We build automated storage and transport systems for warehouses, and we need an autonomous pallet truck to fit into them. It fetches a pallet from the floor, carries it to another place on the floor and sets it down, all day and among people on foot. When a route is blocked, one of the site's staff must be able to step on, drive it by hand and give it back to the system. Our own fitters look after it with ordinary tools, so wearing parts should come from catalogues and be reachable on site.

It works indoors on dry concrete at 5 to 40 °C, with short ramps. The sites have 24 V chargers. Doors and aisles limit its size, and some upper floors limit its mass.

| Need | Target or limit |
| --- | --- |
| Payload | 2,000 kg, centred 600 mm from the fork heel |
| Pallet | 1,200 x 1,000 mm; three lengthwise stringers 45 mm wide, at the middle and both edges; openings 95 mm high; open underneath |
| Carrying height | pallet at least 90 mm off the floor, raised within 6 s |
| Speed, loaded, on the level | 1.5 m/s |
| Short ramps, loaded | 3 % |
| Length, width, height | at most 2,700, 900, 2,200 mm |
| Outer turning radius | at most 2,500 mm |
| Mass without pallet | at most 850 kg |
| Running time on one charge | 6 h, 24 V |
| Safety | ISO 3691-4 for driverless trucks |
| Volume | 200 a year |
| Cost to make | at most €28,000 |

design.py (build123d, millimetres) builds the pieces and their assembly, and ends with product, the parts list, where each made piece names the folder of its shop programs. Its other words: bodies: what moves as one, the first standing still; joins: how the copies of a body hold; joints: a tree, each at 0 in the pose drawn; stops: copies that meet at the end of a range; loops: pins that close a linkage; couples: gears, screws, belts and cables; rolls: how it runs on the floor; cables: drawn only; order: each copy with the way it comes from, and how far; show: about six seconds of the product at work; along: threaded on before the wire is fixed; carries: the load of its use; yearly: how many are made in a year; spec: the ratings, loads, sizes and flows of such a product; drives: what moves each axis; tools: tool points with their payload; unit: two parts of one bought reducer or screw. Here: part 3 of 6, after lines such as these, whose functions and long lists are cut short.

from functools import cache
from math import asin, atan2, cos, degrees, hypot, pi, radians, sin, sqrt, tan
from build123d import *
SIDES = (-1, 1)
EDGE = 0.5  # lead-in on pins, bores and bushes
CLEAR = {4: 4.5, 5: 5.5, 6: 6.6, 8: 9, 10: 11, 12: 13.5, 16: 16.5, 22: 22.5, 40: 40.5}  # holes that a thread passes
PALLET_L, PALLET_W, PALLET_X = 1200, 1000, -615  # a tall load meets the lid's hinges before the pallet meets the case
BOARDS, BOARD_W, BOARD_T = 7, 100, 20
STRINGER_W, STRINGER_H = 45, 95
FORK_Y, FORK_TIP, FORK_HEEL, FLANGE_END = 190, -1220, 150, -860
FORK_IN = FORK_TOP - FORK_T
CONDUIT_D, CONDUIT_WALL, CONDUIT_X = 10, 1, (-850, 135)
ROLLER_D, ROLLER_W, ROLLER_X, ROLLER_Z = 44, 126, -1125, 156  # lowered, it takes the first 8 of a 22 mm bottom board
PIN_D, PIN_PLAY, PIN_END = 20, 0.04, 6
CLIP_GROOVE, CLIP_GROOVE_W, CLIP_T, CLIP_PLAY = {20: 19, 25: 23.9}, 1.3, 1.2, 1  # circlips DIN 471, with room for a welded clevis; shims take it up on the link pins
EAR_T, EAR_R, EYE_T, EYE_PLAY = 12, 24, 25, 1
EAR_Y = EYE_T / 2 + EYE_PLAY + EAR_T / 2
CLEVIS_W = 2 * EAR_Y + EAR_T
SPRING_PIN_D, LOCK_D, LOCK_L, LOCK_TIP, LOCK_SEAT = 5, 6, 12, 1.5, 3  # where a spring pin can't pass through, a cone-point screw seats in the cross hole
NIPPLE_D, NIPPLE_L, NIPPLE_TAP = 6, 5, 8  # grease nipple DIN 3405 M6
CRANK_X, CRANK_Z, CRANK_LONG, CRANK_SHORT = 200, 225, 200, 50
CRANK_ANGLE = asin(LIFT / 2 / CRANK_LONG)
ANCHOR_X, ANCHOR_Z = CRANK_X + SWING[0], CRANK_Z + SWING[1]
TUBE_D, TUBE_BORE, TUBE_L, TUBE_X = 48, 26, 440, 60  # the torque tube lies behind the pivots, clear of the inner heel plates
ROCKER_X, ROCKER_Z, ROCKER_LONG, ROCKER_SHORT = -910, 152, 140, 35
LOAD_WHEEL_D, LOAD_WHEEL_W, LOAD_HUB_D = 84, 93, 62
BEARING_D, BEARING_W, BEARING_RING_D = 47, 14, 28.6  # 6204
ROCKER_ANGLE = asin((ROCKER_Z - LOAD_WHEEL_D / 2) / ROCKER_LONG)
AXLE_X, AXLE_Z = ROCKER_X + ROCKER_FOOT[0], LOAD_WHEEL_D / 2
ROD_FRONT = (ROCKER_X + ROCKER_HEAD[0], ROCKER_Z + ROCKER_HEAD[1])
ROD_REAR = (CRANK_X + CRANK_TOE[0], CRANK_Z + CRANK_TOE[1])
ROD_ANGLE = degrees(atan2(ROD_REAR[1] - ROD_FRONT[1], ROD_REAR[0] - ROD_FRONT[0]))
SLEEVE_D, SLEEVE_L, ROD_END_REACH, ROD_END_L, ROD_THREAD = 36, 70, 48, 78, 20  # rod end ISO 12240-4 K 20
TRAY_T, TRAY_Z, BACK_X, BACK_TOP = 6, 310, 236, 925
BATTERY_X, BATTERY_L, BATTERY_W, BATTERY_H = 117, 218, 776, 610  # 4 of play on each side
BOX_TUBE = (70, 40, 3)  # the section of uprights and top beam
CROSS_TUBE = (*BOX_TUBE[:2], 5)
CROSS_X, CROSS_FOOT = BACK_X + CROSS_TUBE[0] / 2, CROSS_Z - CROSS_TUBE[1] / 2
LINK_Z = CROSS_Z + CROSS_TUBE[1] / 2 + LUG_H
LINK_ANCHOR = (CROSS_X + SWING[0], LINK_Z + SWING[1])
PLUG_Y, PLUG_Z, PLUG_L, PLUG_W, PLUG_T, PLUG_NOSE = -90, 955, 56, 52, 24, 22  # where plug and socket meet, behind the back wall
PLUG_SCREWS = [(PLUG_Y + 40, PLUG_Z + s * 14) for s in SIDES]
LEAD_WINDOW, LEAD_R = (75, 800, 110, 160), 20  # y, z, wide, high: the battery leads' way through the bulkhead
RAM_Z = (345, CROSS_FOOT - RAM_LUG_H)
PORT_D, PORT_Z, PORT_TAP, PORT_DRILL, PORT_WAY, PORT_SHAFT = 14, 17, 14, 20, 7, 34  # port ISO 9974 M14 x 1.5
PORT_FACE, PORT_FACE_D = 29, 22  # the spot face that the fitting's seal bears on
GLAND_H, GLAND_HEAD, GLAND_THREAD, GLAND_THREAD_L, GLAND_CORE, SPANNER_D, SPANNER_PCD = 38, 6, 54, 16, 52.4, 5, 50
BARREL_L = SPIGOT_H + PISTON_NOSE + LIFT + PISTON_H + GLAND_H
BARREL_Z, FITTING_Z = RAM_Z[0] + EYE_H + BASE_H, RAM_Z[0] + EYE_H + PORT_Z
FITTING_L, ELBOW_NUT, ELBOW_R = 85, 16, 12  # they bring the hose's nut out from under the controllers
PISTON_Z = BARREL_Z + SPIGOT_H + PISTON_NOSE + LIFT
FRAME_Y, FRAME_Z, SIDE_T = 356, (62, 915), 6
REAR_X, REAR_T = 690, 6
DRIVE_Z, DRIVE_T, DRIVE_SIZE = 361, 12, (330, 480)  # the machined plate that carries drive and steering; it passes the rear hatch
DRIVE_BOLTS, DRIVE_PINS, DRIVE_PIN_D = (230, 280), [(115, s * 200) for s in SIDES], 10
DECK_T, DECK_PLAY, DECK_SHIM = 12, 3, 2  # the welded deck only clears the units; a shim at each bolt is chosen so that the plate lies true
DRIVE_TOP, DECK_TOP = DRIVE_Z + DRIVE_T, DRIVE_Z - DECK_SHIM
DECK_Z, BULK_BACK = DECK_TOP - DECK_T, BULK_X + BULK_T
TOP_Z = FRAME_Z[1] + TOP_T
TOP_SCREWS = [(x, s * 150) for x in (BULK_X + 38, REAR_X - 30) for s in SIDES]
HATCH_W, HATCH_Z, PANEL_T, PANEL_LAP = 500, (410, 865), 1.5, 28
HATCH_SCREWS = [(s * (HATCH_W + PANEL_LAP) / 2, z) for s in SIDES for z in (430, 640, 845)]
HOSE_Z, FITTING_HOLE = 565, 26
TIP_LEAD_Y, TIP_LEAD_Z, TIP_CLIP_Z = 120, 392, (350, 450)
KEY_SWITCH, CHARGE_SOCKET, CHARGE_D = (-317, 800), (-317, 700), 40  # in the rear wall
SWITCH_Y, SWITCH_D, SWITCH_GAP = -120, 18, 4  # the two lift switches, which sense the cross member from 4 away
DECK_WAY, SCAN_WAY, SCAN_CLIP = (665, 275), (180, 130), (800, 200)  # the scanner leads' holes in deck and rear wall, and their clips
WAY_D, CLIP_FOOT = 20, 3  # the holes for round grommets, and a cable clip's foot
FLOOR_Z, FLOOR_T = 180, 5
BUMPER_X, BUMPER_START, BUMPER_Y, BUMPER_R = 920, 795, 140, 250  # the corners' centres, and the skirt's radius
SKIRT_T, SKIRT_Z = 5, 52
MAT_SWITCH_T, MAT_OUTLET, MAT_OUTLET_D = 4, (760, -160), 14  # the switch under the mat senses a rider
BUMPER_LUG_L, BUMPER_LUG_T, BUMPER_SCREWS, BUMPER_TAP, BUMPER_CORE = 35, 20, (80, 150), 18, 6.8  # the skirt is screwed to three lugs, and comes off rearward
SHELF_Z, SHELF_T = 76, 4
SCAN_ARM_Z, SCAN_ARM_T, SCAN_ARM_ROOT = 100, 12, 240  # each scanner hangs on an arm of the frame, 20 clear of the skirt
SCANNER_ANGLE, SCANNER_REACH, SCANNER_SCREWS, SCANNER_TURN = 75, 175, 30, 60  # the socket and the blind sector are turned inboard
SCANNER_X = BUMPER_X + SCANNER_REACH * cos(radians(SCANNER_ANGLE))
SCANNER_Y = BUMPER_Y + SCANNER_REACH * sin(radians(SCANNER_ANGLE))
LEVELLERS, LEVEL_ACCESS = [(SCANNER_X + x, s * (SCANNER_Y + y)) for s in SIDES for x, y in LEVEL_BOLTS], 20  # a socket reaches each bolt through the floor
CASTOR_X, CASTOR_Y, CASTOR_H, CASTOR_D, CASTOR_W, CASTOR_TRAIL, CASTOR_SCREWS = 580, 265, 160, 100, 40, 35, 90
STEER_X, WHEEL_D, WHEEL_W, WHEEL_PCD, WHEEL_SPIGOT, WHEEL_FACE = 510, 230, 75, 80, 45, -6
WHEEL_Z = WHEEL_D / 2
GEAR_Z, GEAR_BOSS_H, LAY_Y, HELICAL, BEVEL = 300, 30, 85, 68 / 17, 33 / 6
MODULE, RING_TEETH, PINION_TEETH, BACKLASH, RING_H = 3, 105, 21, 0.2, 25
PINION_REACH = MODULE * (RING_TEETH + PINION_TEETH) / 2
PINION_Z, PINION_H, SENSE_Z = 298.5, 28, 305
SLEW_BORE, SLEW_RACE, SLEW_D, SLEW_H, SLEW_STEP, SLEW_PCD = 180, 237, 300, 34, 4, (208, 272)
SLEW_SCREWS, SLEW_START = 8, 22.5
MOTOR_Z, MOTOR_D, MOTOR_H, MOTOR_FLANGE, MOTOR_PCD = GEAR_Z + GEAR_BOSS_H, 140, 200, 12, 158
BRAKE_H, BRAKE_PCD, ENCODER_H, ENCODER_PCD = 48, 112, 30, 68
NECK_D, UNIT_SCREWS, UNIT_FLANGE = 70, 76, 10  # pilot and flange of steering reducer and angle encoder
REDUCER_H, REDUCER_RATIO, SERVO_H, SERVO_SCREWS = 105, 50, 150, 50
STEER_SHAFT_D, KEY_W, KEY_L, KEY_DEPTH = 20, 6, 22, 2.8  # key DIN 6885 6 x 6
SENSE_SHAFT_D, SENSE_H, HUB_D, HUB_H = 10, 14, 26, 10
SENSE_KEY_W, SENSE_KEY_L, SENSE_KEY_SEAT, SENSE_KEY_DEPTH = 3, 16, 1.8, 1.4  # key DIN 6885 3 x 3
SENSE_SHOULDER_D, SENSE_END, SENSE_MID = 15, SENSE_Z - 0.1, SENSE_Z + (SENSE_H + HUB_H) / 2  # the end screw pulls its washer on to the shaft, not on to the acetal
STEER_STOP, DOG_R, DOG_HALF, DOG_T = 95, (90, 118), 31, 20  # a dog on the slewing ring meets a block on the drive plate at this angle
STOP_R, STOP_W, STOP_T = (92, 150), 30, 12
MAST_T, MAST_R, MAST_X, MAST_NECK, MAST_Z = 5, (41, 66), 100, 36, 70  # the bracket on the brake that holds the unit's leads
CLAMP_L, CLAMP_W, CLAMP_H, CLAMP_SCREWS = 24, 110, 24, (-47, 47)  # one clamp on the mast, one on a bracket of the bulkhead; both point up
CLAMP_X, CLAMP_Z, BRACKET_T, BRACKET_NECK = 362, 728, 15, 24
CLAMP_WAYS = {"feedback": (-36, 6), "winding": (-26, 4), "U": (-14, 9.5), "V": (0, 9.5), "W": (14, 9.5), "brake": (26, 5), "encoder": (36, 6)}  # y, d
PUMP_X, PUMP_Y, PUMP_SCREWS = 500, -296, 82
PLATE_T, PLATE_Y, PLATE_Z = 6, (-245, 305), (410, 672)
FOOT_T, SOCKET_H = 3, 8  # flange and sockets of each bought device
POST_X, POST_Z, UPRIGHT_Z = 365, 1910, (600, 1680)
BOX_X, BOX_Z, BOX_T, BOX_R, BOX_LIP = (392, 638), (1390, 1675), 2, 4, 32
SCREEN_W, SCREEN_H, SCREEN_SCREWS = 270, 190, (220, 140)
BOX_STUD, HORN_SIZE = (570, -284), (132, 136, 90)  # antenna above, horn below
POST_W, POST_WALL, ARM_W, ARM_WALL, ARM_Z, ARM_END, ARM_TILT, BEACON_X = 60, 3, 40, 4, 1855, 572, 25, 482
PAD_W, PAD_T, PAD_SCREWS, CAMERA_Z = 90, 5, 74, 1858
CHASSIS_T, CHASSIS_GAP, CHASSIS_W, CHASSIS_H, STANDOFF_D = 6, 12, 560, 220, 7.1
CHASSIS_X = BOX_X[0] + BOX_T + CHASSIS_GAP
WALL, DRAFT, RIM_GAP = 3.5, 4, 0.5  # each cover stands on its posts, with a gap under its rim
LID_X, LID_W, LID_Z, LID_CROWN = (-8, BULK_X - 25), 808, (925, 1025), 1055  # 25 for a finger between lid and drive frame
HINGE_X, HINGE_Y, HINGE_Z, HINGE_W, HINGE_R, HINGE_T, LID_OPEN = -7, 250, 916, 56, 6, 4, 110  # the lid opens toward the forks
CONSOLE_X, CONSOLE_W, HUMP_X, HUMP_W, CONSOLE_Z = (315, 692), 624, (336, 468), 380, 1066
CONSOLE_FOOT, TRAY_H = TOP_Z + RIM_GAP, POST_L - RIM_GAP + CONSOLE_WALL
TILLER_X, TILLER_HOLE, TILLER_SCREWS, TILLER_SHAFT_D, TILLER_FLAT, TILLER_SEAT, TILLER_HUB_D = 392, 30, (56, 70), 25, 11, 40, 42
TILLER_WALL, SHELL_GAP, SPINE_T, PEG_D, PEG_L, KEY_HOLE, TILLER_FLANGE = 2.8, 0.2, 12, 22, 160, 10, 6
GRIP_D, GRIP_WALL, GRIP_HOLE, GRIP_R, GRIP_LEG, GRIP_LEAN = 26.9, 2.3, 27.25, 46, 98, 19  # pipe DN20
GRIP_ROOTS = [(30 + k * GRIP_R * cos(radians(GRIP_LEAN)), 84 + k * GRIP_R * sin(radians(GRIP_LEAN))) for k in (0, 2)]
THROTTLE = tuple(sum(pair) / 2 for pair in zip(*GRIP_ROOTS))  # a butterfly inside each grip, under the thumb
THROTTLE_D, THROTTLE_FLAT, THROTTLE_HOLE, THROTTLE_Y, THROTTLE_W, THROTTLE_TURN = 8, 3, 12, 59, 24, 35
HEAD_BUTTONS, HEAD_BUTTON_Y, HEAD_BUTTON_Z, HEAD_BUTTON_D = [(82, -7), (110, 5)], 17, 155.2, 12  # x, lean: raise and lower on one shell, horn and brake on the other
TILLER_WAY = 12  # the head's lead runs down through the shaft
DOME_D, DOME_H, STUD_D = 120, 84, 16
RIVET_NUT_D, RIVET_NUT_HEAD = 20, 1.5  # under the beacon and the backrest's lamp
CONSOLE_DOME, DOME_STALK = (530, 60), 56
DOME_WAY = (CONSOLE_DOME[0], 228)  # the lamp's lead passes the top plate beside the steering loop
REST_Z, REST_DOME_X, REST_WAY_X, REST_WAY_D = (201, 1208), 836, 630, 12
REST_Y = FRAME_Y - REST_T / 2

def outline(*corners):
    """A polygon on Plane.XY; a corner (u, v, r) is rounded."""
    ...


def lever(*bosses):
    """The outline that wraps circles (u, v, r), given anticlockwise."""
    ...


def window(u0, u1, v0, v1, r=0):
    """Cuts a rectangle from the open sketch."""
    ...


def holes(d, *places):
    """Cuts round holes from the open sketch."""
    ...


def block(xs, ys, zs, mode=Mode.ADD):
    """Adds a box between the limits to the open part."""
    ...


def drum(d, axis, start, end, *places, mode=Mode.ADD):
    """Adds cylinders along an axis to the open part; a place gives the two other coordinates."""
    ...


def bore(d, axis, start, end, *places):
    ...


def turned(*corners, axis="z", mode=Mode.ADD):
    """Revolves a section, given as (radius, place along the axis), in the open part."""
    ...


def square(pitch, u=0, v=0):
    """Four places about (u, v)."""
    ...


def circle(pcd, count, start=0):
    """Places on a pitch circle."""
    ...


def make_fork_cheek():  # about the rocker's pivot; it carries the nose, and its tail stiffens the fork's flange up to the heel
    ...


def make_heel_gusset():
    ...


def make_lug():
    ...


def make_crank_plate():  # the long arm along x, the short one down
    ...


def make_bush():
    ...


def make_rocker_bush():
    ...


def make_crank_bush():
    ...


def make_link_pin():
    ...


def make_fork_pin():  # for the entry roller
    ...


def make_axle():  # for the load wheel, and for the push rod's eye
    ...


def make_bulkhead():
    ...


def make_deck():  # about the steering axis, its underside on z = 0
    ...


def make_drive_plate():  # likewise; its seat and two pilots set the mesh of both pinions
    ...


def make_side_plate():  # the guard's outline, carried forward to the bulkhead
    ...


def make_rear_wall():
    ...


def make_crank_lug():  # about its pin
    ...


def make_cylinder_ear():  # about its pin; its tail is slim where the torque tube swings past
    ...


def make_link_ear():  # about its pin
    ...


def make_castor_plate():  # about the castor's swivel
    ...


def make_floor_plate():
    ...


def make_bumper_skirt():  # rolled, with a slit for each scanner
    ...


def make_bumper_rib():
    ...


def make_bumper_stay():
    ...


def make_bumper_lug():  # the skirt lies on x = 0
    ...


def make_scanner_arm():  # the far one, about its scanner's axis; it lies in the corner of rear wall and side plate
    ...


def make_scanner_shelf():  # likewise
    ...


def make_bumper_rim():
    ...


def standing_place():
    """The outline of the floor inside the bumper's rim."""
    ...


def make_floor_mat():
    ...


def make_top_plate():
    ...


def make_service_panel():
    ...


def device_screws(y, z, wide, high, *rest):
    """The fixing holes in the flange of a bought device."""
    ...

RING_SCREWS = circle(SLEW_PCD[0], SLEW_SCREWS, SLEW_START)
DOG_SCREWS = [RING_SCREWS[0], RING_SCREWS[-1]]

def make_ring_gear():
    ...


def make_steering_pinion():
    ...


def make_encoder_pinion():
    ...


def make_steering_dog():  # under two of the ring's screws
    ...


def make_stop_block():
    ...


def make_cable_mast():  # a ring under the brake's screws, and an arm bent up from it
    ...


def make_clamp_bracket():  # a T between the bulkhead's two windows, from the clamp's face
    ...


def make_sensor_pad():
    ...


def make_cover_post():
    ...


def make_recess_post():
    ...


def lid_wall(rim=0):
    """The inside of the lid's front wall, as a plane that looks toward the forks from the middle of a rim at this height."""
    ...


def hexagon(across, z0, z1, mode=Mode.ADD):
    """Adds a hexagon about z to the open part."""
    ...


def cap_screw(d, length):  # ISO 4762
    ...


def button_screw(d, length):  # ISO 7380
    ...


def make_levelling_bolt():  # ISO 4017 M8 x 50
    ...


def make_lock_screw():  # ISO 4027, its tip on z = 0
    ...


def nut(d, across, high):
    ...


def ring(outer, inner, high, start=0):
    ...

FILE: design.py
def make_cable_clamp():  # on z = 0, for leads along x; its two halves are drawn as one
    with BuildPart() as clamp:
        with BuildSketch():
            RectangleRounded(CLAMP_L, CLAMP_W, 4)
        extrude(amount=CLAMP_H)
        for y, d in CLAMP_WAYS.values():
            bore(d, "x", -CLAMP_L, CLAMP_L, (y, CLAMP_H / 2))
        bore(CLEAR[6], "z", 0, CLAMP_H, *[(0, y) for y in CLAMP_SCREWS])
    return clamp.part


@cache
def circlip(d):  # DIN 471, as it sits in its groove
    r = CLIP_GROOVE[d] / 2
    with BuildPart() as clip:
        with BuildSketch():
            with Locations((0, -0.6)):
                Circle(r + 2.9)
            with Locations((-3.4, r + 1.9), (3.4, r + 1.9)):
                Circle(2.4)
            holes(2 * r, (0, 0))
            window(-0.9, 0.9, 0, d)
        extrude(amount=CLIP_T)
    return clip.part


def make_grease_nipple():  # DIN 3405 A, its stud along -z; the ball valve is left out
    with BuildPart() as nipple:
        drum(NIPPLE_D, "z", -NIPPLE_L, 0)
        hexagon(7, 0, 3)
        turned((0, -NIPPLE_L), (1, -NIPPLE_L), (1, 1.5), (3, 3), (0, 3), mode=Mode.SUBTRACT)
    return nipple.part


def parallel_key(wide, length):  # DIN 6885 A, along z
    with BuildPart() as key:
        with BuildSketch(Plane.YZ):
            SlotOverall(length, wide, rotation=90)
        extrude(amount=wide)
    return key.part


def make_rod_end():  # its shank along -x
    with BuildPart() as end:
        drum(50, "y", -9, 9)
        drum(28, "y", -EYE_T / 2, EYE_T / 2)
        drum(ROD_THREAD, "x", -ROD_END_L, -18)
        bore(PIN_D, "y", -EYE_T, EYE_T)
    return end.part


def tube_cap(wide, high, wall):  # its three ribs grip the tube
    with BuildPart() as cap:
        with BuildSketch():
            RectangleRounded(wide, high, 2 * wall)
        extrude(amount=4, taper=20)
        for grow, top, deep in ((-2, 0, 14), (0.04, -4, 1), (0.04, -8, 1), (0.04, -12, 1)):
            with BuildSketch(Plane.XY.offset(top)):
                RectangleRounded(wide - 2 * (wall - grow), high - 2 * (wall - grow), wall + grow)
                Rectangle(wide - 2 * wall - 8, high - 2 * wall - 8, mode=Mode.SUBTRACT)
            extrude(amount=-deep)
    return cap.part


def make_torque_cap():  # likewise
    with BuildPart() as cap:
        drum(TUBE_BORE + 6, "z", 0, 1)
        drum(TUBE_BORE - 4, "z", -14, 0)
        for top in (-4, -8, -12):
            drum(TUBE_BORE + 0.08, "z", top - 1, top)
        bore(TUBE_BORE - 8, "z", -14, -1)
    return cap.part


@cache
def grommet(grip):  # its collar on z = 0, its barb behind the wall
    r = WAY_D / 2
    with BuildPart() as part:
        turned((7, -grip - 3), (r - 0.5, -grip - 3), (r + 0.7, -grip - 1), (r + 0.7, -grip), (r, -grip), (r, 0), (12, 0), (12, 2), (8, 2), (7, 1))
    return part.part


def oblong_grommet(wide, high, grip):  # likewise
    with BuildPart() as part:
        for grow, start, deep in ((2, 0, 2), (0, -grip, grip), (0.7, -grip - 2, 2)):
            with BuildSketch(Plane.XY.offset(start)):
                RectangleRounded(wide + 2 * grow, high + 2 * grow, LEAD_R + grow)
                RectangleRounded(wide - 5, high - 5, LEAD_R - 2.5, mode=Mode.SUBTRACT)
            extrude(amount=deep)
    return part.part


def make_conduit_bush():  # its collar on z = 0, its two ribs in the tube
    r = CONDUIT_D / 2 - CONDUIT_WALL
    ribs = [corner for z in (-8, -4) for corner in ((r - 0.4, z), (r + 0.04, z + 1), (r + 0.04, z + 2), (r - 0.4, z + 2))]
    with BuildPart() as bush:
        turned((2.5, -8), *ribs, (r - 0.4, 0), (r + 0.8, 0), (r + 0.8, 2), (3.2, 2), (2.5, 1))
    return bush.part


@cache
def cable_clip(d):  # self-adhesive, for a cable along y
    with BuildPart() as clip:
        block((-10, 10), (-10, 10), (0, CLIP_FOOT - 1))
        drum(d + 3, "y", -4, 4, (0, CLIP_FOOT + d / 2))
        bore(d, "y", -4, 4, (0, CLIP_FOOT + d / 2))
    return clip.part


# ---------------------------------------------------------------- bought units: running gear


def make_load_wheel_hub():
    r, end, seat = LOAD_HUB_D / 2, LOAD_WHEEL_W / 2, LOAD_WHEEL_W / 2 - BEARING_W
    half = [(r, end), (BEARING_D / 2 - 0.006, end), (BEARING_D / 2 - 0.006, seat), (20.5, seat)]
    with BuildPart() as hub:
        turned(*half, *[(r, -z) for r, z in half[::-1]])
    return hub.part


def tread(outer, inner, wide, edge):
    with BuildPart() as part:
        turned((inner / 2, -wide / 2), (outer / 2, -wide / 2, edge), (outer / 2, wide / 2, edge), (inner / 2, wide / 2), axis="y")
    return part.part


def make_castor_base():  # its mounting face on z = 0
    with BuildPart() as base:
        with BuildSketch():
            RectangleRounded(116, 116, 12)
            holes(CLEAR[10], *square(CASTOR_SCREWS))
        extrude(amount=-6)
        drum(92, "z", -18, -6)
        drum(24, "z", -30, -18)
    return base.part


def make_castor_fork():  # its sprung arm is drawn in one with it
    axle = CASTOR_D / 2 - CASTOR_H
    with BuildPart() as fork:
        drum(92, "z", -30, -18)
        drum(44, "z", -56, -30, (-16, 0))  # the rubber spring
        for s in SIDES:
            with BuildSketch(Plane.XZ.offset(s * (CASTOR_W / 2 + 3.5))):
                add(outline((-36, -30), (36, -30), (CASTOR_TRAIL + 16, axle - 16, 12), (CASTOR_TRAIL - 16, axle - 16, 12), (-36, -60)))
            extrude(amount=2.5, both=True)
        drum(15, "y", -CASTOR_W / 2 - 10, CASTOR_W / 2 + 10, (CASTOR_TRAIL, axle))
        bore(24.1, "z", -30, -18)
    return fork.part


def make_drive_wheel_hub():
    face, half = WHEEL_FACE, WHEEL_W / 2
    with BuildPart() as hub:
        turned((WHEEL_SPIGOT / 2, face - 12), (84, face - 12), (88, -half), (95, -half), (95, half), (88, half), (84, face), (WHEEL_SPIGOT / 2, face), axis="y")
        bore(CLEAR[10], "y", -half, half, *circle(WHEEL_PCD, 5))
    return hub.part


def make_gearbox_case():  # about the steering axis, from the floor
    with BuildPart() as case:
        drum(164, "y", 44, 136, (0, WHEEL_Z))
        fillet(case.edges().filter_by(GeomType.CIRCLE), 8)
        drum(76, "y", 14, 50, (0, WHEEL_Z))
        drum(72, "z", 150, 240, (0, LAY_Y))
        with BuildSketch(Plane.XY.offset(238)):
            add(lever((0, 0, 58), (0, LAY_Y, 78)))
        extrude(amount=46)
        drum(236, "z", GEAR_Z - 18, GEAR_Z)
        drum(SLEW_BORE - 0.05, "z", GEAR_Z, MOTOR_Z)
        with BuildSketch(Plane.XY.offset(246)):  # the oil room
            add(lever((0, 0, 40), (0, LAY_Y, 71)))
        extrude(amount=30, mode=Mode.SUBTRACT)
        for d, y0, y1 in ((144, 54, 112), (62, 14, 40), (50, 40, 54), (52, 112, 128)):
            bore(d, "y", y0, y1, (0, WHEEL_Z))
        bore(BEARING_D, "z", 170, 246, (0, LAY_Y))
        bore(60, "z", 276, MOTOR_Z)
        bore(10, "z", GEAR_Z - 16, GEAR_Z, *RING_SCREWS)
        bore(6, "z", MOTOR_Z - 16, MOTOR_Z, *circle(MOTOR_PCD, 4, 45))
    return case.part


def make_wheel_shaft():  # with its crown wheel, drawn at the pitch cone
    face = WHEEL_FACE
    with BuildPart() as shaft:
        turned((0, face - 10), (WHEEL_SPIGOT / 2 - 0.02, face - 10), (WHEEL_SPIGOT / 2 - 0.02, face), (52, face), (52, face + 15), (17.5, face + 15), (17.5, 98),
               (44, 98), (44, LAY_Y + 8.3), (66, LAY_Y + 12.3), (66, 108), (12.5, 108), (12.5, 127), (0, 127), axis="y")
        bore(10, "y", face, face + 15, *circle(WHEEL_PCD, 5))
    return shaft.part


def make_lay_shaft():  # bevel pinion and helical wheel, drawn at their pitch faces
    with BuildPart() as shaft:
        turned((0, WHEEL_Z + 44), (8, WHEEL_Z + 44), (12, WHEEL_Z + 66), (12, 190), (10, 190), (10, 250), (67.8, 250), (67.8, 272), (0, 272))
    return shaft.part


def make_input_pinion():
    with BuildPart() as pinion:
        turned((0, 248), (16.8, 248), (16.8, 274), (14, 274), (14, GEAR_Z), (9.5, GEAR_Z), (9.5, 256), (0, 256))
    return pinion.part


def make_motor_housing():  # its flange on z = 0
    with BuildPart() as housing:
        turned((10.2, -5), (29.95, -5), (29.95, 0), (86, 0), (86, MOTOR_FLANGE), (MOTOR_D / 2, MOTOR_FLANGE), (MOTOR_D / 2, MOTOR_H), (10.2, MOTOR_H),
               (10.2, MOTOR_H - 4), (BEARING_D / 2, MOTOR_H - 4), (BEARING_D / 2, MOTOR_H - 20), (64, MOTOR_H - 20), (64, 20), (BEARING_D / 2, 20),
               (BEARING_D / 2, 4), (10.2, 4))
        block((66, 100), (-36, 36), (MOTOR_H - 70, MOTOR_H - 15))  # terminal box
        bore(CLEAR[6], "z", 0, MOTOR_FLANGE, *circle(MOTOR_PCD, 4, 45))
        bore(6, "z", MOTOR_H - 15, MOTOR_H, *circle(BRAKE_PCD, 3, 60))
    return housing.part


def stator(outer, inner, z0, z1, winding):
    """A lamination stack with its winding heads."""
    r0, r1 = inner / 2, outer / 2
    with BuildPart() as part:
        turned((r0, z0), (r0 + 2, z0 - winding), (r1 - 4, z0 - winding), (r1, z0), (r1, z1), (r1 - 4, z1 + winding), (r0 + 2, z1 + winding), (r0, z1))
    return part.part


def make_motor_rotor():
    top = MOTOR_H + BRAKE_H
    with BuildPart() as rotor:
        turned((0, -72), (9.5, -72), (9.5, -10), (10, -10), (10, 18), (13, 18), (13, 45), (37.5, 45), (37.5, MOTOR_H - 45), (13, MOTOR_H - 45), (13, MOTOR_H - 18),
               (10, MOTOR_H - 18), (10, MOTOR_H), (7.5, MOTOR_H), (7.5, top), (5, top), (5, top + 22), (0, top + 22))
    return rotor.part


def make_brake_magnet():
    with BuildPart() as magnet:
        turned((46, 0), (63, 0), (63, BRAKE_H), (14, BRAKE_H), (14, 9), (46, 9))
        bore(CLEAR[6], "z", 0, BRAKE_H, *circle(BRAKE_PCD, 3, 60))
        bore(4, "z", BRAKE_H - 10, BRAKE_H, *circle(ENCODER_PCD, 2, 90))
    return magnet.part


def make_brake_disc():
    with BuildPart() as disc:
        turned((7.5, 0.3), (45, 0.3), (45, 8.7), (13.8, 8.7), (13.8, 20), (7.5, 20))
    return disc.part


def make_motor_encoder():
    with BuildPart() as encoder:
        turned((10.1, 0), (39, 0), (39, 3), (29, 3), (29, ENCODER_H), (0, ENCODER_H), (0, 24), (10.1, 24))
        bore(CLEAR[4], "z", 0, 3, *circle(ENCODER_PCD, 2, 90))
    return encoder.part


def make_slewing_inner():
    with BuildPart() as inner:
        add(ring(SLEW_RACE - 0.1, SLEW_BORE, SLEW_H))
        bore(CLEAR[10], "z", 0, SLEW_H, *RING_SCREWS)
    return inner.part


def make_slewing_outer():
    with BuildPart() as outer:
        add(ring(SLEW_D, SLEW_RACE, SLEW_H))
        bore(10, "z", 0, SLEW_H, *circle(SLEW_PCD[1], SLEW_SCREWS, SLEW_START))
    return outer.part


def neck_and_flange():
    """Adds the pilot and square flange by which a unit stands on the drive plate to the open part."""
    block((-46, 46), (-46, 46), (0, UNIT_FLANGE))
    drum(NECK_D - 0.05, "z", MOTOR_Z - DRIVE_TOP, 0)
    bore(CLEAR[6], "z", 0, UNIT_FLANGE, *square(UNIT_SCREWS))


def make_reducer_case():
    with BuildPart() as case:
        neck_and_flange()
        drum(80, "z", UNIT_FLANGE, REDUCER_H - 12)
        block((-32, 32), (-32, 32), (REDUCER_H - 12, REDUCER_H))
        bore(26.1, "z", MOTOR_Z - DRIVE_TOP, 14)
        bore(64, "z", 14, 70)
        bore(30, "z", 70, REDUCER_H)
        bore(4, "z", REDUCER_H - 11, REDUCER_H, *square(SERVO_SCREWS))
    return case.part


def make_reducer_output():  # shaft, carrier and planets; two stages are drawn as one
    foot = PINION_Z - DRIVE_TOP
    with BuildPart() as output:
        drum(STEER_SHAFT_D - 0.01, "z", foot + 0.5, foot + PINION_H)
        drum(26, "z", foot + PINION_H, 14.1)
        drum(60, "z", 14.1, 28)
        drum(24, "z", 28, 66, *circle(39, 3))
        with Locations((STEER_SHAFT_D / 2 - 3.5, 0, foot + PINION_H / 2)):
            add(parallel_key(KEY_W, KEY_L), mode=Mode.SUBTRACT)
        bore(6, "z", foot, foot + 18)
    return output.part


def make_reducer_sun():
    with BuildPart() as sun:
        turned((0, 29), (7.2, 29), (7.2, 72), (14, 72), (14, REDUCER_H - 6), (7, REDUCER_H - 6), (7, 76), (0, 76))
    return sun.part


def make_servo_housing():  # with its encoder in the top end
    with BuildPart() as housing:
        block((-31, 31), (-31, 31), (0, 8))
        drum(60, "z", 8, SERVO_H)
        drum(29.95, "z", -3, 0)
        block((-46, -28), (-14, 14), (SERVO_H - 40, SERVO_H - 12))  # socket
        bore(54, "z", 14, SERVO_H - 38)
        bore(14.1, "z", -3, SERVO_H - 20)
        bore(CLEAR[4], "z", 0, 8, *square(SERVO_SCREWS))
    return housing.part


def make_servo_rotor():
    with BuildPart() as rotor:
        drum(14, "z", -28, SERVO_H - 22)
        drum(29, "z", 28, SERVO_H - 52)
    return rotor.part


def make_angle_encoder():
    with BuildPart() as encoder:
        neck_and_flange()
        drum(58, "z", UNIT_FLANGE, 62)
        drum(14, "z", 62, 74)  # socket
        bore(SENSE_SHOULDER_D + 0.05, "z", MOTOR_Z - DRIVE_TOP, 20)
    return encoder.part

def make_angle_shaft():  # with a shoulder, a key seat and a tapped end
    foot, shoulder = SENSE_END - DRIVE_TOP, SENSE_Z + SENSE_H + HUB_H - DRIVE_TOP
    with BuildPart() as shaft:
        drum(SENSE_SHAFT_D - 0.02, "z", foot, shoulder)
        drum(SENSE_SHOULDER_D, "z", shoulder, 20)
        with Locations((SENSE_SHAFT_D / 2 - SENSE_KEY_SEAT, 0, SENSE_MID - DRIVE_TOP)):
            add(parallel_key(SENSE_KEY_W, SENSE_KEY_L), mode=Mode.SUBTRACT)
        bore(4, "z", foot, foot + 10)
    return shaft.part


# ---------------------------------------------------------------- bought units: hydraulics and electrics


def make_pump_unit():  # motor and contactor on a block with gear pump, check valve, relief valve, lowering solenoid and flow regulator
    wall = -FRAME_Y - PUMP_Y
    with BuildPart() as part:
        block((-55, 55), (wall, 56), (-25, 25))
        turned((0, 25), (52, 25), (52, 185, 10), (0, 185))
        drum(14, "y", 45, 67, (0, 100))  # minus terminal
        block((-88, -44), (0, 50), (100, 160))  # contactor
        drum(14, "z", 88, 100, (-69, 25))  # plus terminal
        drum(104, "z", -40, -25)  # the tank's spigot
        block((-24, 24), (-22, 22), (-90, -40))  # gear pump
        drum(14, "z", -135, -90)
        drum(56, "z", -152, -135)  # strainer
        drum(18, "y", 56, 72, (-40, 0))  # hose port
        drum(20, "y", 56, 96, (25, 0))  # pressure sensor
        drum(36, "x", 55, 105, (20, 0))
        drum(20, "x", 55, 80, (-28, 0))
        bore(10, "y", wall, wall + 22, *[(s * PUMP_SCREWS / 2, 0) for s in SIDES])
    return part.part


def make_oil_tank():
    with BuildPart() as tank:
        turned((0, -165), (55, -165, 14), (55, -25), (52, -25), (52, -162, 11), (0, -162))
        drum(22, "x", 53, 72, (0, -56))  # filler
    return tank.part


def make_hose_fitting():  # a long adaptor with a hose-burst valve; its stud along -z, with a captive seal under the collar
    with BuildPart() as fitting:
        drum(PORT_D, "z", -11, FITTING_L + 10)
        drum(19, "z", 0, 3)
        drum(16, "z", 3, FITTING_L)
        hexagon(19, FITTING_L - 9, FITTING_L)
        bore(PORT_WAY, "z", -11, FITTING_L + 10)
    return fitting.part


def make_hose_elbow():  # the hose's swept end: its nut stands on z = 0, and the hose leaves along +y
    end = ELBOW_NUT + ELBOW_R
    with BuildPart() as elbow:
        hexagon(17, 0, ELBOW_NUT)
        bore(PORT_D, "z", 0, 9)
        bore(PORT_WAY, "z", 0, ELBOW_NUT)
        with BuildSketch(Plane.XY.offset(ELBOW_NUT)) as pipe:
            Circle(5)
            holes(PORT_WAY, (0, 0))
        revolve(pipe.sketch, Axis((0, ELBOW_R, ELBOW_NUT), (-1, 0, 0)), 90)
        drum(16, "y", ELBOW_R, ELBOW_R + 28, (0, end))  # ferrule
        bore(PORT_WAY, "y", ELBOW_R, ELBOW_R + 28, (0, end))
    return elbow.part


def make_battery():  # its steel tray, from the middle of the floor
    with BuildPart() as battery:
        with BuildSketch():
            RectangleRounded(BATTERY_L, BATTERY_W, 6)
        extrude(amount=BATTERY_H)
        chamfer(battery.edges().group_by(Axis.Z)[0], 3)
        block((-BATTERY_L / 2 + 4, BATTERY_L / 2 - 4), (-BATTERY_W / 2 + 4, BATTERY_W / 2 - 4), (4, BATTERY_H), Mode.SUBTRACT)
        for s in SIDES:  # lifting eyes
            with BuildSketch(Plane.XZ.offset(s * (BATTERY_W / 2 - 2))):
                add(outline((-50, BATTERY_H), (50, BATTERY_H), (24, BATTERY_H + 48, 14), (-24, BATTERY_H + 48, 14)))
                holes(26, (0, BATTERY_H + 19))
            extrude(amount=2, both=True)
    return battery.part


def make_battery_cells():  # twelve, with caps and links
    pitch, top = (BATTERY_W - 8) / 12, BATTERY_H - 14
    cells = [(k - 5.5) * pitch for k in range(12)]
    with BuildPart() as part:
        block((-BATTERY_L / 2 + 4, BATTERY_L / 2 - 4), (-BATTERY_W / 2 + 4, BATTERY_W / 2 - 4), (4, top))
        drum(30, "z", top, top + 14, *[(0, y) for y in cells])
        for k, (a, b) in enumerate(zip(cells, cells[1:])):
            block((60 * (-1) ** k - 9, 60 * (-1) ** k + 9), (a - 9, b + 9), (top, top + 10))
        drum(20, "z", top, top + 16, (-60, cells[0]), (-60, cells[-1]))
        bore(10, "z", top - 2, top + 16, (-60, cells[0]))
    return part.part


def make_pole_fuse():  # screwed into the plus pole
    with BuildPart() as fuse:
        block((-14, 14), (-14, 14), (0, 20))
        chamfer(fuse.edges().filter_by(Axis.Z), 3)
        drum(10, "z", -14, 0)
    return fuse.part


def make_battery_socket():  # its back on x = 0, its mouth on y = 0
    with BuildPart() as socket:
        block((0, PLUG_T), (0, PLUG_L), (-PLUG_W / 2, PLUG_W / 2))
        chamfer(socket.edges().filter_by(Axis.Y), 2)
        block((4, PLUG_T - 4), (0, PLUG_NOSE + 1), (4 - PLUG_W / 2, PLUG_W / 2 - 4), Mode.SUBTRACT)
        bore(CLEAR[6], "x", 0, PLUG_T, *[(y - PLUG_Y, z - PLUG_Z) for y, z in PLUG_SCREWS])
    return socket.part


def make_battery_plug():  # with the loop that it is pulled by
    with BuildPart() as plug:
        block((0, PLUG_T), (-PLUG_L, 0), (-PLUG_W / 2, PLUG_W / 2))
        chamfer(plug.edges().filter_by(Axis.Y), 2)
        block((4.05, PLUG_T - 4.05), (0, PLUG_NOSE), (4.05 - PLUG_W / 2, PLUG_W / 2 - 4.05))
        with BuildSketch(Plane.YZ.offset(PLUG_T / 2)):
            with Locations((-52, PLUG_W / 2 + 13)):
                RectangleRounded(96, 38, 14)
                RectangleRounded(82, 24, 7, mode=Mode.SUBTRACT)
        extrude(amount=6, both=True)
    return plug.part


def sockets(y, z, wide, high, deep, count):
    """Where the sockets of a device stand on its face."""
    return [(y + (k - (count - 1) / 2) * (wide - 22) / (count - 1), z + high / 2 - 26) for k in range(count)]


def device(size, fins=False):
    """A flanged electronic unit, its back on x = 0, with a row of sockets."""
    wide, high, deep = size[2:5]
    with BuildPart() as part:
        block((FOOT_T, deep), (-wide / 2, wide / 2), (14 - high / 2, high / 2 - 14))
        chamfer(part.edges().group_by(Axis.X)[-1], 3)
        block((0, FOOT_T), (-wide / 2, wide / 2), (-high / 2, high / 2))
        drum(14, "x", deep, deep + SOCKET_H, *sockets(0, 0, *size[2:]))
        if fins:
            with Locations((deep, 0, -9)):
                with GridLocations(0, 12, 1, int(wide / 12) - 2):
                    Box(12, 6, high - 62, mode=Mode.SUBTRACT)
        bore(CLEAR[5], "x", 0, FOOT_T, *device_screws(0, 0, wide, high))
    return part.part


def barrel_sensor(d=12):  # threaded all along, looking along +z
    with BuildPart() as sensor:
        drum(d, "z", -34, 0)
        drum(8, "z", -38, -34)
    return sensor.part


def make_mat_switch():  # its lead leaves through the floor in a moulded outlet
    with BuildPart() as switch:
        extrude(standing_place(), MAT_SWITCH_T)
        drum(MAT_OUTLET_D, "z", -FLOOR_T - 5, 0, MAT_OUTLET)
    return switch.part


def make_scanner():  # safety laser scanner, 275 degrees
    with BuildPart() as scanner:
        turned((0, 0), (50, 0), (50, 44, 4), (0, 44))
        drum(14, "x", -62, -40, (0, 24))  # socket
        bore(5, "z", 0, 9, (-SCANNER_SCREWS, 0), (SCANNER_SCREWS, 0))
    return scanner.part


def make_scanner_hood():
    with BuildPart() as part:
        turned((0, 44), (34, 44), (43, 78), (43, 86, 4), (0, 86))
    return part.part


def sensor_flange():
    """Adds the flange that suits a sensor pad to the open part."""
    with BuildSketch() as sketch:
        RectangleRounded(PAD_W - 2, PAD_W - 2, 7)
        holes(CLEAR[5], *square(PAD_SCREWS))
    extrude(sketch.sketch, FOOT_T)


def make_lidar():
    with BuildPart() as lidar:
        sensor_flange()
        turned((0, FOOT_T), (33, FOOT_T), (33, 30), (26, 34), (26, 62, 22), (0, 62))
    return lidar.part


def camera(length, bevel=0):
    """Its two lenses look along z, or out of a bevel at 45 degrees toward +y."""
    with BuildPart() as part:
        block((-31, 31), (-31, 31), (FOOT_T, length))
        fillet(part.edges().filter_by(Axis.Z), 8)
        chamfer(part.edges().group_by(Axis.Z)[-1], 2)
        sensor_flange()
        if bevel:
            pane = Plane((0, 31 - bevel / 2, length - bevel / 2), x_dir=(1, 0, 0), z_dir=(0, 1, 1))
            split(bisect_by=pane, keep=Keep.BOTTOM)
            with Locations(pane):
                with Locations((-14, 0), (14, 0)):
                    Cylinder(10, 4, mode=Mode.SUBTRACT)
        else:
            bore(20, "z", length - 2, length, (0, -14), (0, 14))
    return part.part


def studded(*corners, stud=STUD_D, length=14):
    """A round device that stands on z = 0, with a hollow stud through the panel."""
    with BuildPart() as part:
        turned((0, 0), (stud / 2 - 3, 0), (stud / 2 - 3, -length), (stud / 2, -length), (stud / 2, 0), *corners)
    return part.part


def make_beacon():
    return studded((44, 0), (52, 14), (52, 86, 40), (0, 86), length=STUD_D)


def make_dome_lamp():
    return studded((22, 0), (22, 6), (DOME_D / 2, 14), (DOME_D / 2, DOME_H, 56), (0, DOME_H), length=STUD_D)


def make_lamp_stalk():
    with BuildPart() as stalk:
        turned((5, -14), (STUD_D / 2, -14), (STUD_D / 2, 0), (24, 0), (24, 5), (15, 9), (15, DOME_STALK), (STUD_D / 2, DOME_STALK), (STUD_D / 2, DOME_STALK - 19),
               (5, DOME_STALK - 19))
    return stalk.part


def make_antenna():
    return studded((13, 0), (13, 14), (9, 22), (8, 82, 6), (0, 82))


def make_horn():
    wide, deep, high = HORN_SIZE
    with BuildPart() as horn:
        block((-wide / 2, wide / 2), (-deep / 2, deep / 2), (0, high))
        fillet(horn.edges(), 6)
        add(ring(STUD_D, STUD_D - 6, 14, -14))
        with Locations((0, 0, high)):
            with GridLocations(12, 0, 7, 1):
                Box(5, 84, 6, mode=Mode.SUBTRACT)
    return horn.part


def make_green_lamp():
    return studded((24, 0), (24, 28, 20), (0, 28), stud=22, length=30)


def make_start_button():
    return studded((15, 0), (15, 7), (11, 9), (11, 12, 2), (0, 12), stud=22, length=40)


def make_key_switch():
    with BuildPart() as switch:
        add(studded((15, 0), (15, 7), (11, 9), (11, 16), (0, 16), stud=22, length=40))
        block((-1.5, 1.5), (-11, 11), (16, 36))
    return switch.part


def make_charge_socket():  # with its cap on
    return studded((28, 0), (28, 6), (24, 8), (24, 30, 4), (0, 30), stud=CHARGE_D, length=24)


def make_stop_collar():
    with BuildPart() as collar:
        turned((0, -45), (11, -45), (11, 0), (33, 0), (33, 3), (15, 5), (15, 16), (0, 16))
    return collar.part


def make_stop_button():
    with BuildPart() as button:
        turned((0, 16), (12, 16), (12, 20), (19, 22), (19, 32, 7), (0, 32))
    return button.part


def make_screen():
    with BuildPart() as screen:
        with BuildSketch(Plane.YZ):
            RectangleRounded(SCREEN_W, SCREEN_H, 10)
        extrude(amount=10)
        block((9, 10), (18 - SCREEN_W / 2, SCREEN_W / 2 - 18), (18 - SCREEN_H / 2, SCREEN_H / 2 - 18), Mode.SUBTRACT)
        block((-32, 0), (11 - SCREEN_SCREWS[0] / 2, SCREEN_SCREWS[0] / 2 - 11), (11 - SCREEN_SCREWS[1] / 2, SCREEN_SCREWS[1] / 2 - 11))
        bore(4, "x", 0, 7.5, *square(SCREEN_SCREWS))
    return screen.part


def make_tiller_sensor():  # bearings, centring spring and angle sensor
    high = CONSOLE_Z - TOP_Z - 14
    with BuildPart() as sensor:
        block((-44, 44), (-44, 44), (0, TILLER_FLANGE))
        drum(72, "z", TILLER_FLANGE, high)
        bore(TILLER_SHAFT_D + 0.05, "z", 20, high)
        bore(TILLER_WAY, "z", 0, 20)
        bore(WAY_D + 6, "z", 0, 3)  # room for the grommet
        bore(CLEAR[6], "z", 0, TILLER_FLANGE, *square(TILLER_SCREWS))
    return sensor.part


def make_tiller_shaft():
    foot = CONSOLE_Z + 2 - TOP_Z
    with BuildPart() as shaft:
        drum(TILLER_SHAFT_D - 0.02, "z", 20, foot + TILLER_SEAT)
        block((TILLER_FLAT, 20), (-20, 20), (foot + 14, foot + TILLER_SEAT - 14), Mode.SUBTRACT)
        bore(TILLER_WAY, "z", 20, foot + TILLER_SEAT)
    return shaft.part


def make_throttle_body():  # return spring and two-channel sensor, on a stud through the spine
    with BuildPart() as body:
        drum(22, "z", -SPINE_T - 8, 0)
        drum(36, "z", 0, 26)
        bore(THROTTLE_D + 0.05, "z", -SPINE_T - 8, 26)
    return body.part


def make_throttle_shaft():  # with a flat for each wing, and a collar on each side of the body
    end = THROTTLE_Y + THROTTLE_W - 4
    with BuildPart() as shaft:
        drum(THROTTLE_D, "z", -end, end)
        for start in (SPINE_T / 2 + 26.1, -SPINE_T / 2 - 9.1):
            drum(11, "z", start, start + 1)
        for s in SIDES:
            block((THROTTLE_FLAT, THROTTLE_D), (-THROTTLE_D, THROTTLE_D), (s * THROTTLE_Y, s * end), Mode.SUBTRACT)
    return shaft.part


def make_throttle_wing():  # pushed on to the shaft's flat
    with BuildPart() as wing:
        with BuildSketch():
            for s in SIDES:
                add(lever((0, 0, 10), (0, s * 24, 4)))
        extrude(amount=THROTTLE_W)
        fillet(wing.edges().group_by(Axis.Z)[-1], 2)
        with BuildSketch():
            Circle(THROTTLE_D / 2 - 0.02)
            window(THROTTLE_FLAT, THROTTLE_D, -THROTTLE_D, THROTTLE_D)
        extrude(amount=THROTTLE_W - 4, mode=Mode.SUBTRACT)
    return wing.part


def make_head_button():  # two arms snap in behind the shell's wall
    r, grip = HEAD_BUTTON_D / 2 - 0.02, TILLER_WALL + 0.6
    with BuildPart() as button:
        turned((0, -12), (r - EDGE, -12), (r, EDGE - 12), (r, 0), (9, 0), (9, 1.5), (7, 2), (7, 4, 1.5), (0, 4))
        for s in SIDES:
            block((s * (r - 2), s * r), (-r, r), (-11, 0.2 - grip), Mode.SUBTRACT)
            with BuildSketch(Plane.XZ):
                add(outline(*[(s * x, z) for x, z in ((r - 1.4, -11), (r - 0.5, -11), (r - 0.3, -7), (r + 0.4, -grip), (r - 0.7, -grip))]))
            extrude(amount=1.5, both=True)
    return button.part


def make_pallet():  # the underside of its boards on z = 0
    with BuildPart() as pallet:
        with Locations((0, 0, BOARD_T / 2)):
            with GridLocations((PALLET_L - BOARD_W) / (BOARDS - 1), 0, BOARDS, 1):
                Box(BOARD_W, PALLET_W, BOARD_T)
        with Locations((0, 0, -STRINGER_H / 2)):
            with GridLocations(0, (PALLET_W - STRINGER_W) / 2, 1, 3):
                Box(PALLET_L, STRINGER_W, STRINGER_H)
    return pallet.part


# ---------------------------------------------------------------- assembly

UP, DOWN, REAR, FRONT, FAR, NEAR = (0, 0, 1), (0, 0, -1), (1, 0, 0), (-1, 0, 0), (0, 1, 0), (0, -1, 0)
RING_TOP = GEAR_Z + RING_H
BRAKE_Z = MOTOR_Z + MOTOR_H
TRAY_TOP = TRAY_Z + TRAY_T
PLATE_X, CHASSIS_FACE = BULK_BACK + PLATE_T, CHASSIS_X + CHASSIS_T
GUARD_Y, REAR_FACE = FRAME_Y + SIDE_T, REAR_X + REAR_T
CONSOLE_TRAY = CONSOLE_FOOT + TRAY_H
BEACON_SEAT, DOME_SEAT = (BEACON_X, 0, ARM_Z + ARM_W / 2), (REST_DOME_X, REST_Y, REST_Z[1])
# The ten link pins: middle of the clevis, side of the head, and how far the clevis is turned
LINK_PINS = [((x, s * FORK_Y, z), s, turn) for places, turn in ((((ANCHOR_X, ANCHOR_Z), ROD_REAR), degrees(CRANK_ANGLE)), (((CROSS_X, LINK_Z), LINK_ANCHOR), 0))
             for x, z in places for s in SIDES] + [((CROSS_X, 0, z), -1, 0) for z in RAM_Z[::-1]]
FORK_PINS, ROCKER_PINS = ([((x, s * FORK_Y, z), s) for s in SIDES] for x, z in ((ROLLER_X, ROLLER_Z), (ROCKER_X, ROCKER_Z)))
GROMMETS = [  # in 6 mm walls
    *[((BULK_BACK, s * TIP_LEAD_Y, TIP_LEAD_Z), REAR) for s in SIDES],
    *[((REAR_FACE, s * SCAN_WAY[0], SCAN_WAY[1]), REAR) for s in SIDES],
    ((*DOME_WAY, TOP_Z), UP), ((REST_WAY_X, REST_Y, TOP_Z), UP), ((TILLER_X, 0, TOP_Z), UP),
]
BOX_GRIP = BOX_X[0] + BOX_T - (BULK_BACK + BOX_TUBE[0] - BOX_TUBE[2])  # from inside the box to inside the upright
TIP_LEAD_D, SCAN_LEAD_D, LOOM_D, CONDUIT_Z = 4, 6, 16, FORK_IN - CONDUIT_D / 2
LOCK_SINK = (SPRING_PIN_D - LOCK_TIP) / 2  # how far a cone point enters its cross hole
CLIP_SEAT = CLIP_PLAY + (CLIP_GROOVE_W - CLIP_T) / 2
SWITCH_X, ELBOW_X = CROSS_X + CROSS_TUBE[0] / 2 + SWITCH_GAP, CROSS_X + PORT_FACE + FITTING_L + 1
POLE_X, POLE_Y, CELL_TOP = BATTERY_X - 60, 5.5 * (BATTERY_W - 8) / 12, TRAY_TOP + BATTERY_H + 2
TILLER_Z, MAST_FOOT = CONSOLE_Z + 2, BRAKE_Z + BRAKE_H
# The four buttons of the tiller's head: where each stands, and the way that it points
BUTTONS = [((TILLER_X + x, s * (HEAD_BUTTON_Y + SHELL_GAP / 2), TILLER_Z + HEAD_BUTTON_Z), (sin(radians(lean)), s * tan(radians(DRAFT)), cos(radians(lean))))
           for s in SIDES for x, lean in HEAD_BUTTONS]


def facing(point, way):
    """A place whose z axis points that way."""
    return Plane(point, x_dir=FAR if way[0] else REAR, z_dir=way).location


if __name__ == "__main__":
    across = Rot(90, 0, 0)
    crank = Pos(CRANK_X, 0, CRANK_Z) * Rot(0, degrees(CRANK_ANGLE), 0)
    shafts = [Plane((CRANK_X, s * FORK_Y, CRANK_Z), x_dir=DOWN, z_dir=(0, s, 0)).location for s in SIDES]
    links = [Pos(CROSS_X, s * FORK_Y, LINK_Z) * Rot(0, degrees(CRANK_ANGLE), 0) for s in SIDES]
    rockers = [Pos(ROCKER_X, s * FORK_Y, ROCKER_Z) * Rot(0, -degrees(ROCKER_ANGLE), 0) for s in SIDES]
    rods = [Pos(ROD_FRONT[0], s * FORK_Y, ROD_FRONT[1]) * Rot(0, -ROD_ANGLE, 0) for s in SIDES]
    load_wheels = [Pos(AXLE_X, s * FORK_Y, AXLE_Z) for s in SIDES]
    wheel_bearings = [w * across * Pos(0, 0, t * (LOAD_WHEEL_W - BEARING_W) / 2 - BEARING_W / 2) for w in load_wheels for t in SIDES]
    castors = [Pos(CASTOR_X, s * CASTOR_Y, CASTOR_H) for s in SIDES]
    castor_wheels = [c * Pos(CASTOR_TRAIL, 0, CASTOR_D / 2 - CASTOR_H) for c in castors]
    scanners = [Pos(SCANNER_X, s * SCANNER_Y, SHELF_Z) * Rot(0, 0, s * SCANNER_TURN) for s in SIDES]
    bumper_lugs = [*[Pos(BUMPER_START + BUMPER_LUG_T / 2, s * (BUMPER_Y + BUMPER_R - SKIRT_T), 0) * Rot(0, 0, 90 * s) for s in SIDES], Pos(BUMPER_X + BUMPER_R - SKIRT_T, 0, 0)]
    steer, wheel, lay = Pos(STEER_X, 0, 0), Pos(STEER_X, 0, WHEEL_Z), Pos(STEER_X, LAY_Y, 0)
    motor, brake, encoder = (steer * Pos(0, 0, z) for z in (MOTOR_Z, BRAKE_Z, BRAKE_Z + BRAKE_H))
    reducer, sensor = (Pos(STEER_X, s * PINION_REACH, DRIVE_TOP) for s in (1, -1))
    servo, quarter = reducer * Pos(0, 0, REDUCER_H), Rot(0, 0, 90)
    pump, gland = Pos(PUMP_X, PUMP_Y, HOSE_Z), Pos(CROSS_X, 0, BARREL_Z + BARREL_L - GLAND_H)
    pads = [Pos(POST_X, 0, UPRIGHT_Z[1]), Pos(POST_X, 0, POST_Z - PAD_T), facing((POST_X - POST_W / 2, 0, CAMERA_Z), FRONT), Pos(ARM_END, 0, ARM_Z) * Rot(0, 90 + ARM_TILT, 0)]
    on_pad, on_nut = Pos(0, 0, PAD_T), Pos(0, 0, RIVET_NUT_HEAD)
    tiller = Pos(TILLER_X, 0, TILLER_Z)
    pegs = [tiller * Pos(x, 0, z) * Rot(0, -GRIP_LEAN, 0) for x, z in GRIP_ROOTS]
    throttle = tiller * Pos(THROTTLE[0], 0, THROTTLE[1]) * Rot(0, -GRIP_LEAN, 0) * across
    pins = [Pos(*point) * Rot(0, turn, 0) * facing((0, 0, 0), (0, s, 0)) * Pos(0, 0, CLEVIS_W / 2) for point, s, turn in LINK_PINS]
    hinges, lid_front = [Pos(HINGE_X, s * HINGE_Y, HINGE_Z) for s in SIDES], lid_wall(LID_Z[0]).location
    mast, piston = steer * Pos(0, 0, MAST_FOOT), Pos(CROSS_X, 0, PISTON_Z)
    clamps = [place * Rot(0, 90, 0) for place in (Pos(CLAMP_X, 0, CLAMP_Z), mast * Pos(MAST_X, 0, MAST_Z))]

    bush, rocker_bush, crank_bush, axle, nipple = make_bush(), make_rocker_bush(), make_crank_bush(), make_axle(), make_grease_nipple()
    link_pin, fork_pin, lug, cheek, gusset = make_link_pin(), make_fork_pin(), make_lug(), make_fork_cheek(), make_heel_gusset()
    crank_plate, link_ear, pad, cover_post_ = make_crank_plate(), make_link_ear(), make_sensor_pad(), make_cover_post()
    recess_post, spring_pin, stud_nut, lock_screw = make_recess_post(), ring(SPRING_PIN_D, 3, 36, -18), nut(STUD_D, 24, 8), make_lock_screw()

    assembly = Compound(children=[
        Pos(STEER_X, 0, DECK_Z) * make_deck(),  # Deck-1
        Pos(STEER_X, 0, DRIVE_Z) * make_drive_plate(),  # Drive plate-1
        *[steer * Pos(x, y, DECK_TOP) * ring(37, 13, DECK_SHIM) for x, y in square(DRIVE_BOLTS)],  # Deck shim
        *[steer * Pos(x, y, DRIVE_TOP) * cap_screw(12, 30) for x, y in square(DRIVE_BOLTS)],  # Drive bolt
        *[steer * Pos(x, y, DECK_Z) * ring(DRIVE_PIN_D, 6, DRIVE_TOP - DECK_Z) for x, y in DRIVE_PINS],  # Deck pin
        *[steer * Rot(0, 0, s * (STEER_STOP + DOG_HALF)) * Pos(sum(STOP_R) / 2, s * STOP_W / 2, DRIVE_TOP) * make_stop_block() for s in SIDES],  # Stop block
        Pos(0, 0, 0) * make_bulkhead(),  # Bulkhead-1
        Pos(0, 0, 0) * make_rear_wall(),  # Rear wall-1
        *[Pos(0, s * (FRAME_Y + SIDE_T / 2), 0) * make_side_plate() for s in SIDES],  # Side plate
        *[Pos(ANCHOR_X, s * FORK_Y, ANCHOR_Z) * make_crank_lug() for s in SIDES],  # Crank lug
        *[Pos(CROSS_X, s * EAR_Y, RAM_Z[0]) * make_cylinder_ear() for s in SIDES],  # Cylinder ear
        *[Pos(LINK_ANCHOR[0], s * FORK_Y + t * EAR_Y, LINK_ANCHOR[1]) * link_ear for s in SIDES for t in SIDES],  # Link ear
        *[c * Pos(0, 0, EAR_T / 2) * Rot(90 - 90 * s, 0, 0) * make_castor_plate() for c, s in zip(castors, SIDES)],  # Castor plate
        Pos(0, 0, FLOOR_Z) * make_floor_plate(),  # Floor plate-1
        Pos(0, 0, 0) * make_bumper_skirt(),  # Bumper skirt-1
        Pos(0, 0, SKIRT_Z) * make_bumper_rib(),  # Bumper rib-1
        Pos(0, 0, 0) * make_bumper_stay(),  # Bumper stay-1
        *[place * make_bumper_lug() for place in bumper_lugs],  # Bumper lug
        *[place * facing((SKIRT_T, 0, z), REAR) * button_screw(8, 20) for place in bumper_lugs for z in BUMPER_SCREWS],  # Bumper screw
        *[Pos(SCANNER_X, s * SCANNER_Y, SCAN_ARM_Z + SCAN_ARM_T / 2) * Rot(90 - 90 * s, 0, 0) * make_scanner_arm() for s in SIDES],  # Scanner arm
        *[Pos(SCANNER_X, s * SCANNER_Y, SHELF_Z - SHELF_T / 2) * Rot(90 - 90 * s, 0, 0) * make_scanner_shelf() for s in SIDES],  # Scanner shelf
        *[Pos(x, y, SCAN_ARM_Z + SCAN_ARM_T) * make_levelling_bolt() for x, y in LEVELLERS],  # Levelling bolt
        *[facing((x, y, z), way) * nut(8, 13, 6.8) for z, way in ((SHELF_Z, UP), (SHELF_Z - SHELF_T, DOWN)) for x, y in LEVELLERS],  # Levelling nut
        Pos(0, 0, FLOOR_Z) * make_bumper_rim(),  # Bumper rim-1
        Pos(0, 0, FLOOR_Z) * make_mat_switch(),  # Mat switch-1
        Pos(0, 0, FLOOR_Z + MAT_SWITCH_T) * make_floor_mat(),  # Floor mat-1
        Pos(0, 0, FRAME_Z[1]) * make_top_plate(),  # Top plate-1
        *[Pos(x, y, TOP_Z) * cap_screw(6, 12) for x, y in TOP_SCREWS],  # Top screw
        Pos(REAR_FACE, 0, 0) * make_service_panel(),  # Service panel-1
        *[facing((REAR_FACE + PANEL_T, y, z), REAR) * button_screw(6, 8) for y, z in HATCH_SCREWS],  # Panel screw
        facing((REAR_FACE, *KEY_SWITCH), REAR) * make_key_switch(),  # Key switch-1
        facing((REAR_FACE, *CHARGE_SOCKET), REAR) * make_charge_socket(),  # Charge socket-1
        facing((REAR_X, *CHARGE_SOCKET), FRONT) * nut(CHARGE_D, 46, 7),  # Socket nut-1

        *[c * make_castor_base() for c in castors],  # Castor base
        *[c * make_castor_fork() for c in castors],  # Castor fork
        *[w * across * ring(74, 15.1, CASTOR_W, -CASTOR_W / 2) for w in castor_wheels],  # Castor hub
        *[w * tread(CASTOR_D, 74, CASTOR_W, 5) for w in castor_wheels],  # Castor tread
        *[c * facing((x, y, -6), DOWN) * cap_screw(10, 20) for c in castors for x, y in square(CASTOR_SCREWS)],  # Castor screw

        steer * make_gearbox_case(),  # Gearbox case-1
        wheel * make_wheel_shaft(),  # Wheel shaft-1
        wheel * facing((0, 14, 0), FAR) * ring(62, 35, 7),  # Shaft seal-1
        wheel * facing((0, 22, 0), FAR) * ring(62, 35.02, 18),  # Wheel bearing-1
        wheel * facing((0, 112, 0), FAR) * ring(52, 25.02, 16),  # Crown bearing-1
        lay * make_lay_shaft(),  # Lay shaft-1
        *[lay * Pos(0, 0, z) * ring(BEARING_D, 20.02, BEARING_W) for z in (190, 232)],  # Lay bearing
        steer * make_input_pinion(),  # Input pinion-1
        wheel * make_drive_wheel_hub(),  # Drive wheel hub-1
        wheel * tread(WHEEL_D, 190, WHEEL_W, 8),  # Drive tread-1
        *[wheel * facing((x, WHEEL_FACE - 12, z), NEAR) * cap_screw(10, 25) for x, z in circle(WHEEL_PCD, 5)],  # Wheel screw
        steer * Pos(0, 0, GEAR_Z) * quarter * make_ring_gear(),  # Ring gear-1
        steer * Pos(0, 0, RING_TOP) * make_slewing_inner(),  # Slewing inner ring-1
        steer * Pos(0, 0, RING_TOP + SLEW_STEP) * make_slewing_outer(),  # Slewing outer ring-1
        *[steer * Pos(x, y, RING_TOP + SLEW_H) * cap_screw(10, 70) for x, y in RING_SCREWS if (x, y) not in DOG_SCREWS],  # Ring screw
        steer * Pos(0, 0, RING_TOP + SLEW_H) * make_steering_dog(),  # Steering dog-1
        *[steer * Pos(x, y, RING_TOP + SLEW_H + DOG_T) * cap_screw(10, 90) for x, y in DOG_SCREWS],  # Dog screw
        *[steer * Pos(x, y, DRIVE_TOP) * cap_screw(10, 35) for x, y in circle(SLEW_PCD[1], SLEW_SCREWS, SLEW_START)],  # Deck screw
        motor * make_motor_housing(),  # Motor housing-1
        motor * stator(128, 76, 45, MOTOR_H - 45, 20),  # Motor stator-1
        motor * make_motor_rotor(),  # Motor rotor-1
        *[motor * Pos(0, 0, z) * ring(BEARING_D, 20.02, BEARING_W) for z in (4, MOTOR_H - 18)],  # Motor bearing
        *[motor * Pos(x, y, MOTOR_FLANGE) * cap_screw(6, 25) for x, y in circle(MOTOR_PCD, 4, 45)],  # Motor screw
        brake * make_brake_magnet(),  # Brake magnet-1
        brake * make_brake_disc(),  # Brake disc-1
        mast * make_cable_mast(),  # Cable mast-1
        *[mast * Pos(x, y, MAST_T) * cap_screw(6, 65) for x, y in circle(BRAKE_PCD, 3, 60)],  # Brake screw
        Pos(CLAMP_X, 0, CLAMP_Z) * make_clamp_bracket(),  # Clamp bracket-1
        *[place * make_cable_clamp() for place in clamps],  # Cable clamp

        *[place * Pos(0, y, CLAMP_H) * cap_screw(6, 35) for place in clamps for y in CLAMP_SCREWS],  # Clamp screw
        encoder * make_motor_encoder(),  # Motor encoder-1
        encoder * ring(20, 10, 21, 1),  # Encoder hub-1
        *[encoder * Pos(x, y, 3) * cap_screw(4, 10) for x, y in circle(ENCODER_PCD, 2, 90)],  # Encoder screw

        reducer * make_reducer_case(),  # Reducer case-1
        reducer * quarter * make_reducer_output(),  # Reducer output-1
        reducer * make_reducer_sun(),  # Reducer sun-1
        reducer * quarter * Pos(STEER_SHAFT_D / 2 - 3.5, 0, PINION_Z + PINION_H / 2 - DRIVE_TOP) * parallel_key(KEY_W, KEY_L),  # Key-1
        reducer * quarter * Pos(0, 0, PINION_Z - DRIVE_TOP) * make_steering_pinion(),  # Steering pinion-1
        reducer * facing((0, 0, PINION_Z - DRIVE_TOP), DOWN) * ring(30, 6.4, 3),  # Pinion washer-1
        reducer * facing((0, 0, PINION_Z - DRIVE_TOP - 3), DOWN) * cap_screw(6, 16),  # Pinion screw-1
        servo * make_servo_housing(),  # Servo housing-1
        servo * stator(54, 30, 28, SERVO_H - 52, 10),  # Servo stator-1
        servo * make_servo_rotor(),  # Servo rotor-1
        *[servo * Pos(x, y, 8) * cap_screw(4, 16) for x, y in square(SERVO_SCREWS)],  # Servo screw
        sensor * make_angle_encoder(),  # Angle encoder-1
        sensor * quarter * make_angle_shaft(),  # Angle shaft-1
        sensor * quarter * Pos(0, 0, SENSE_Z - DRIVE_TOP) * make_encoder_pinion(),  # Encoder pinion-1
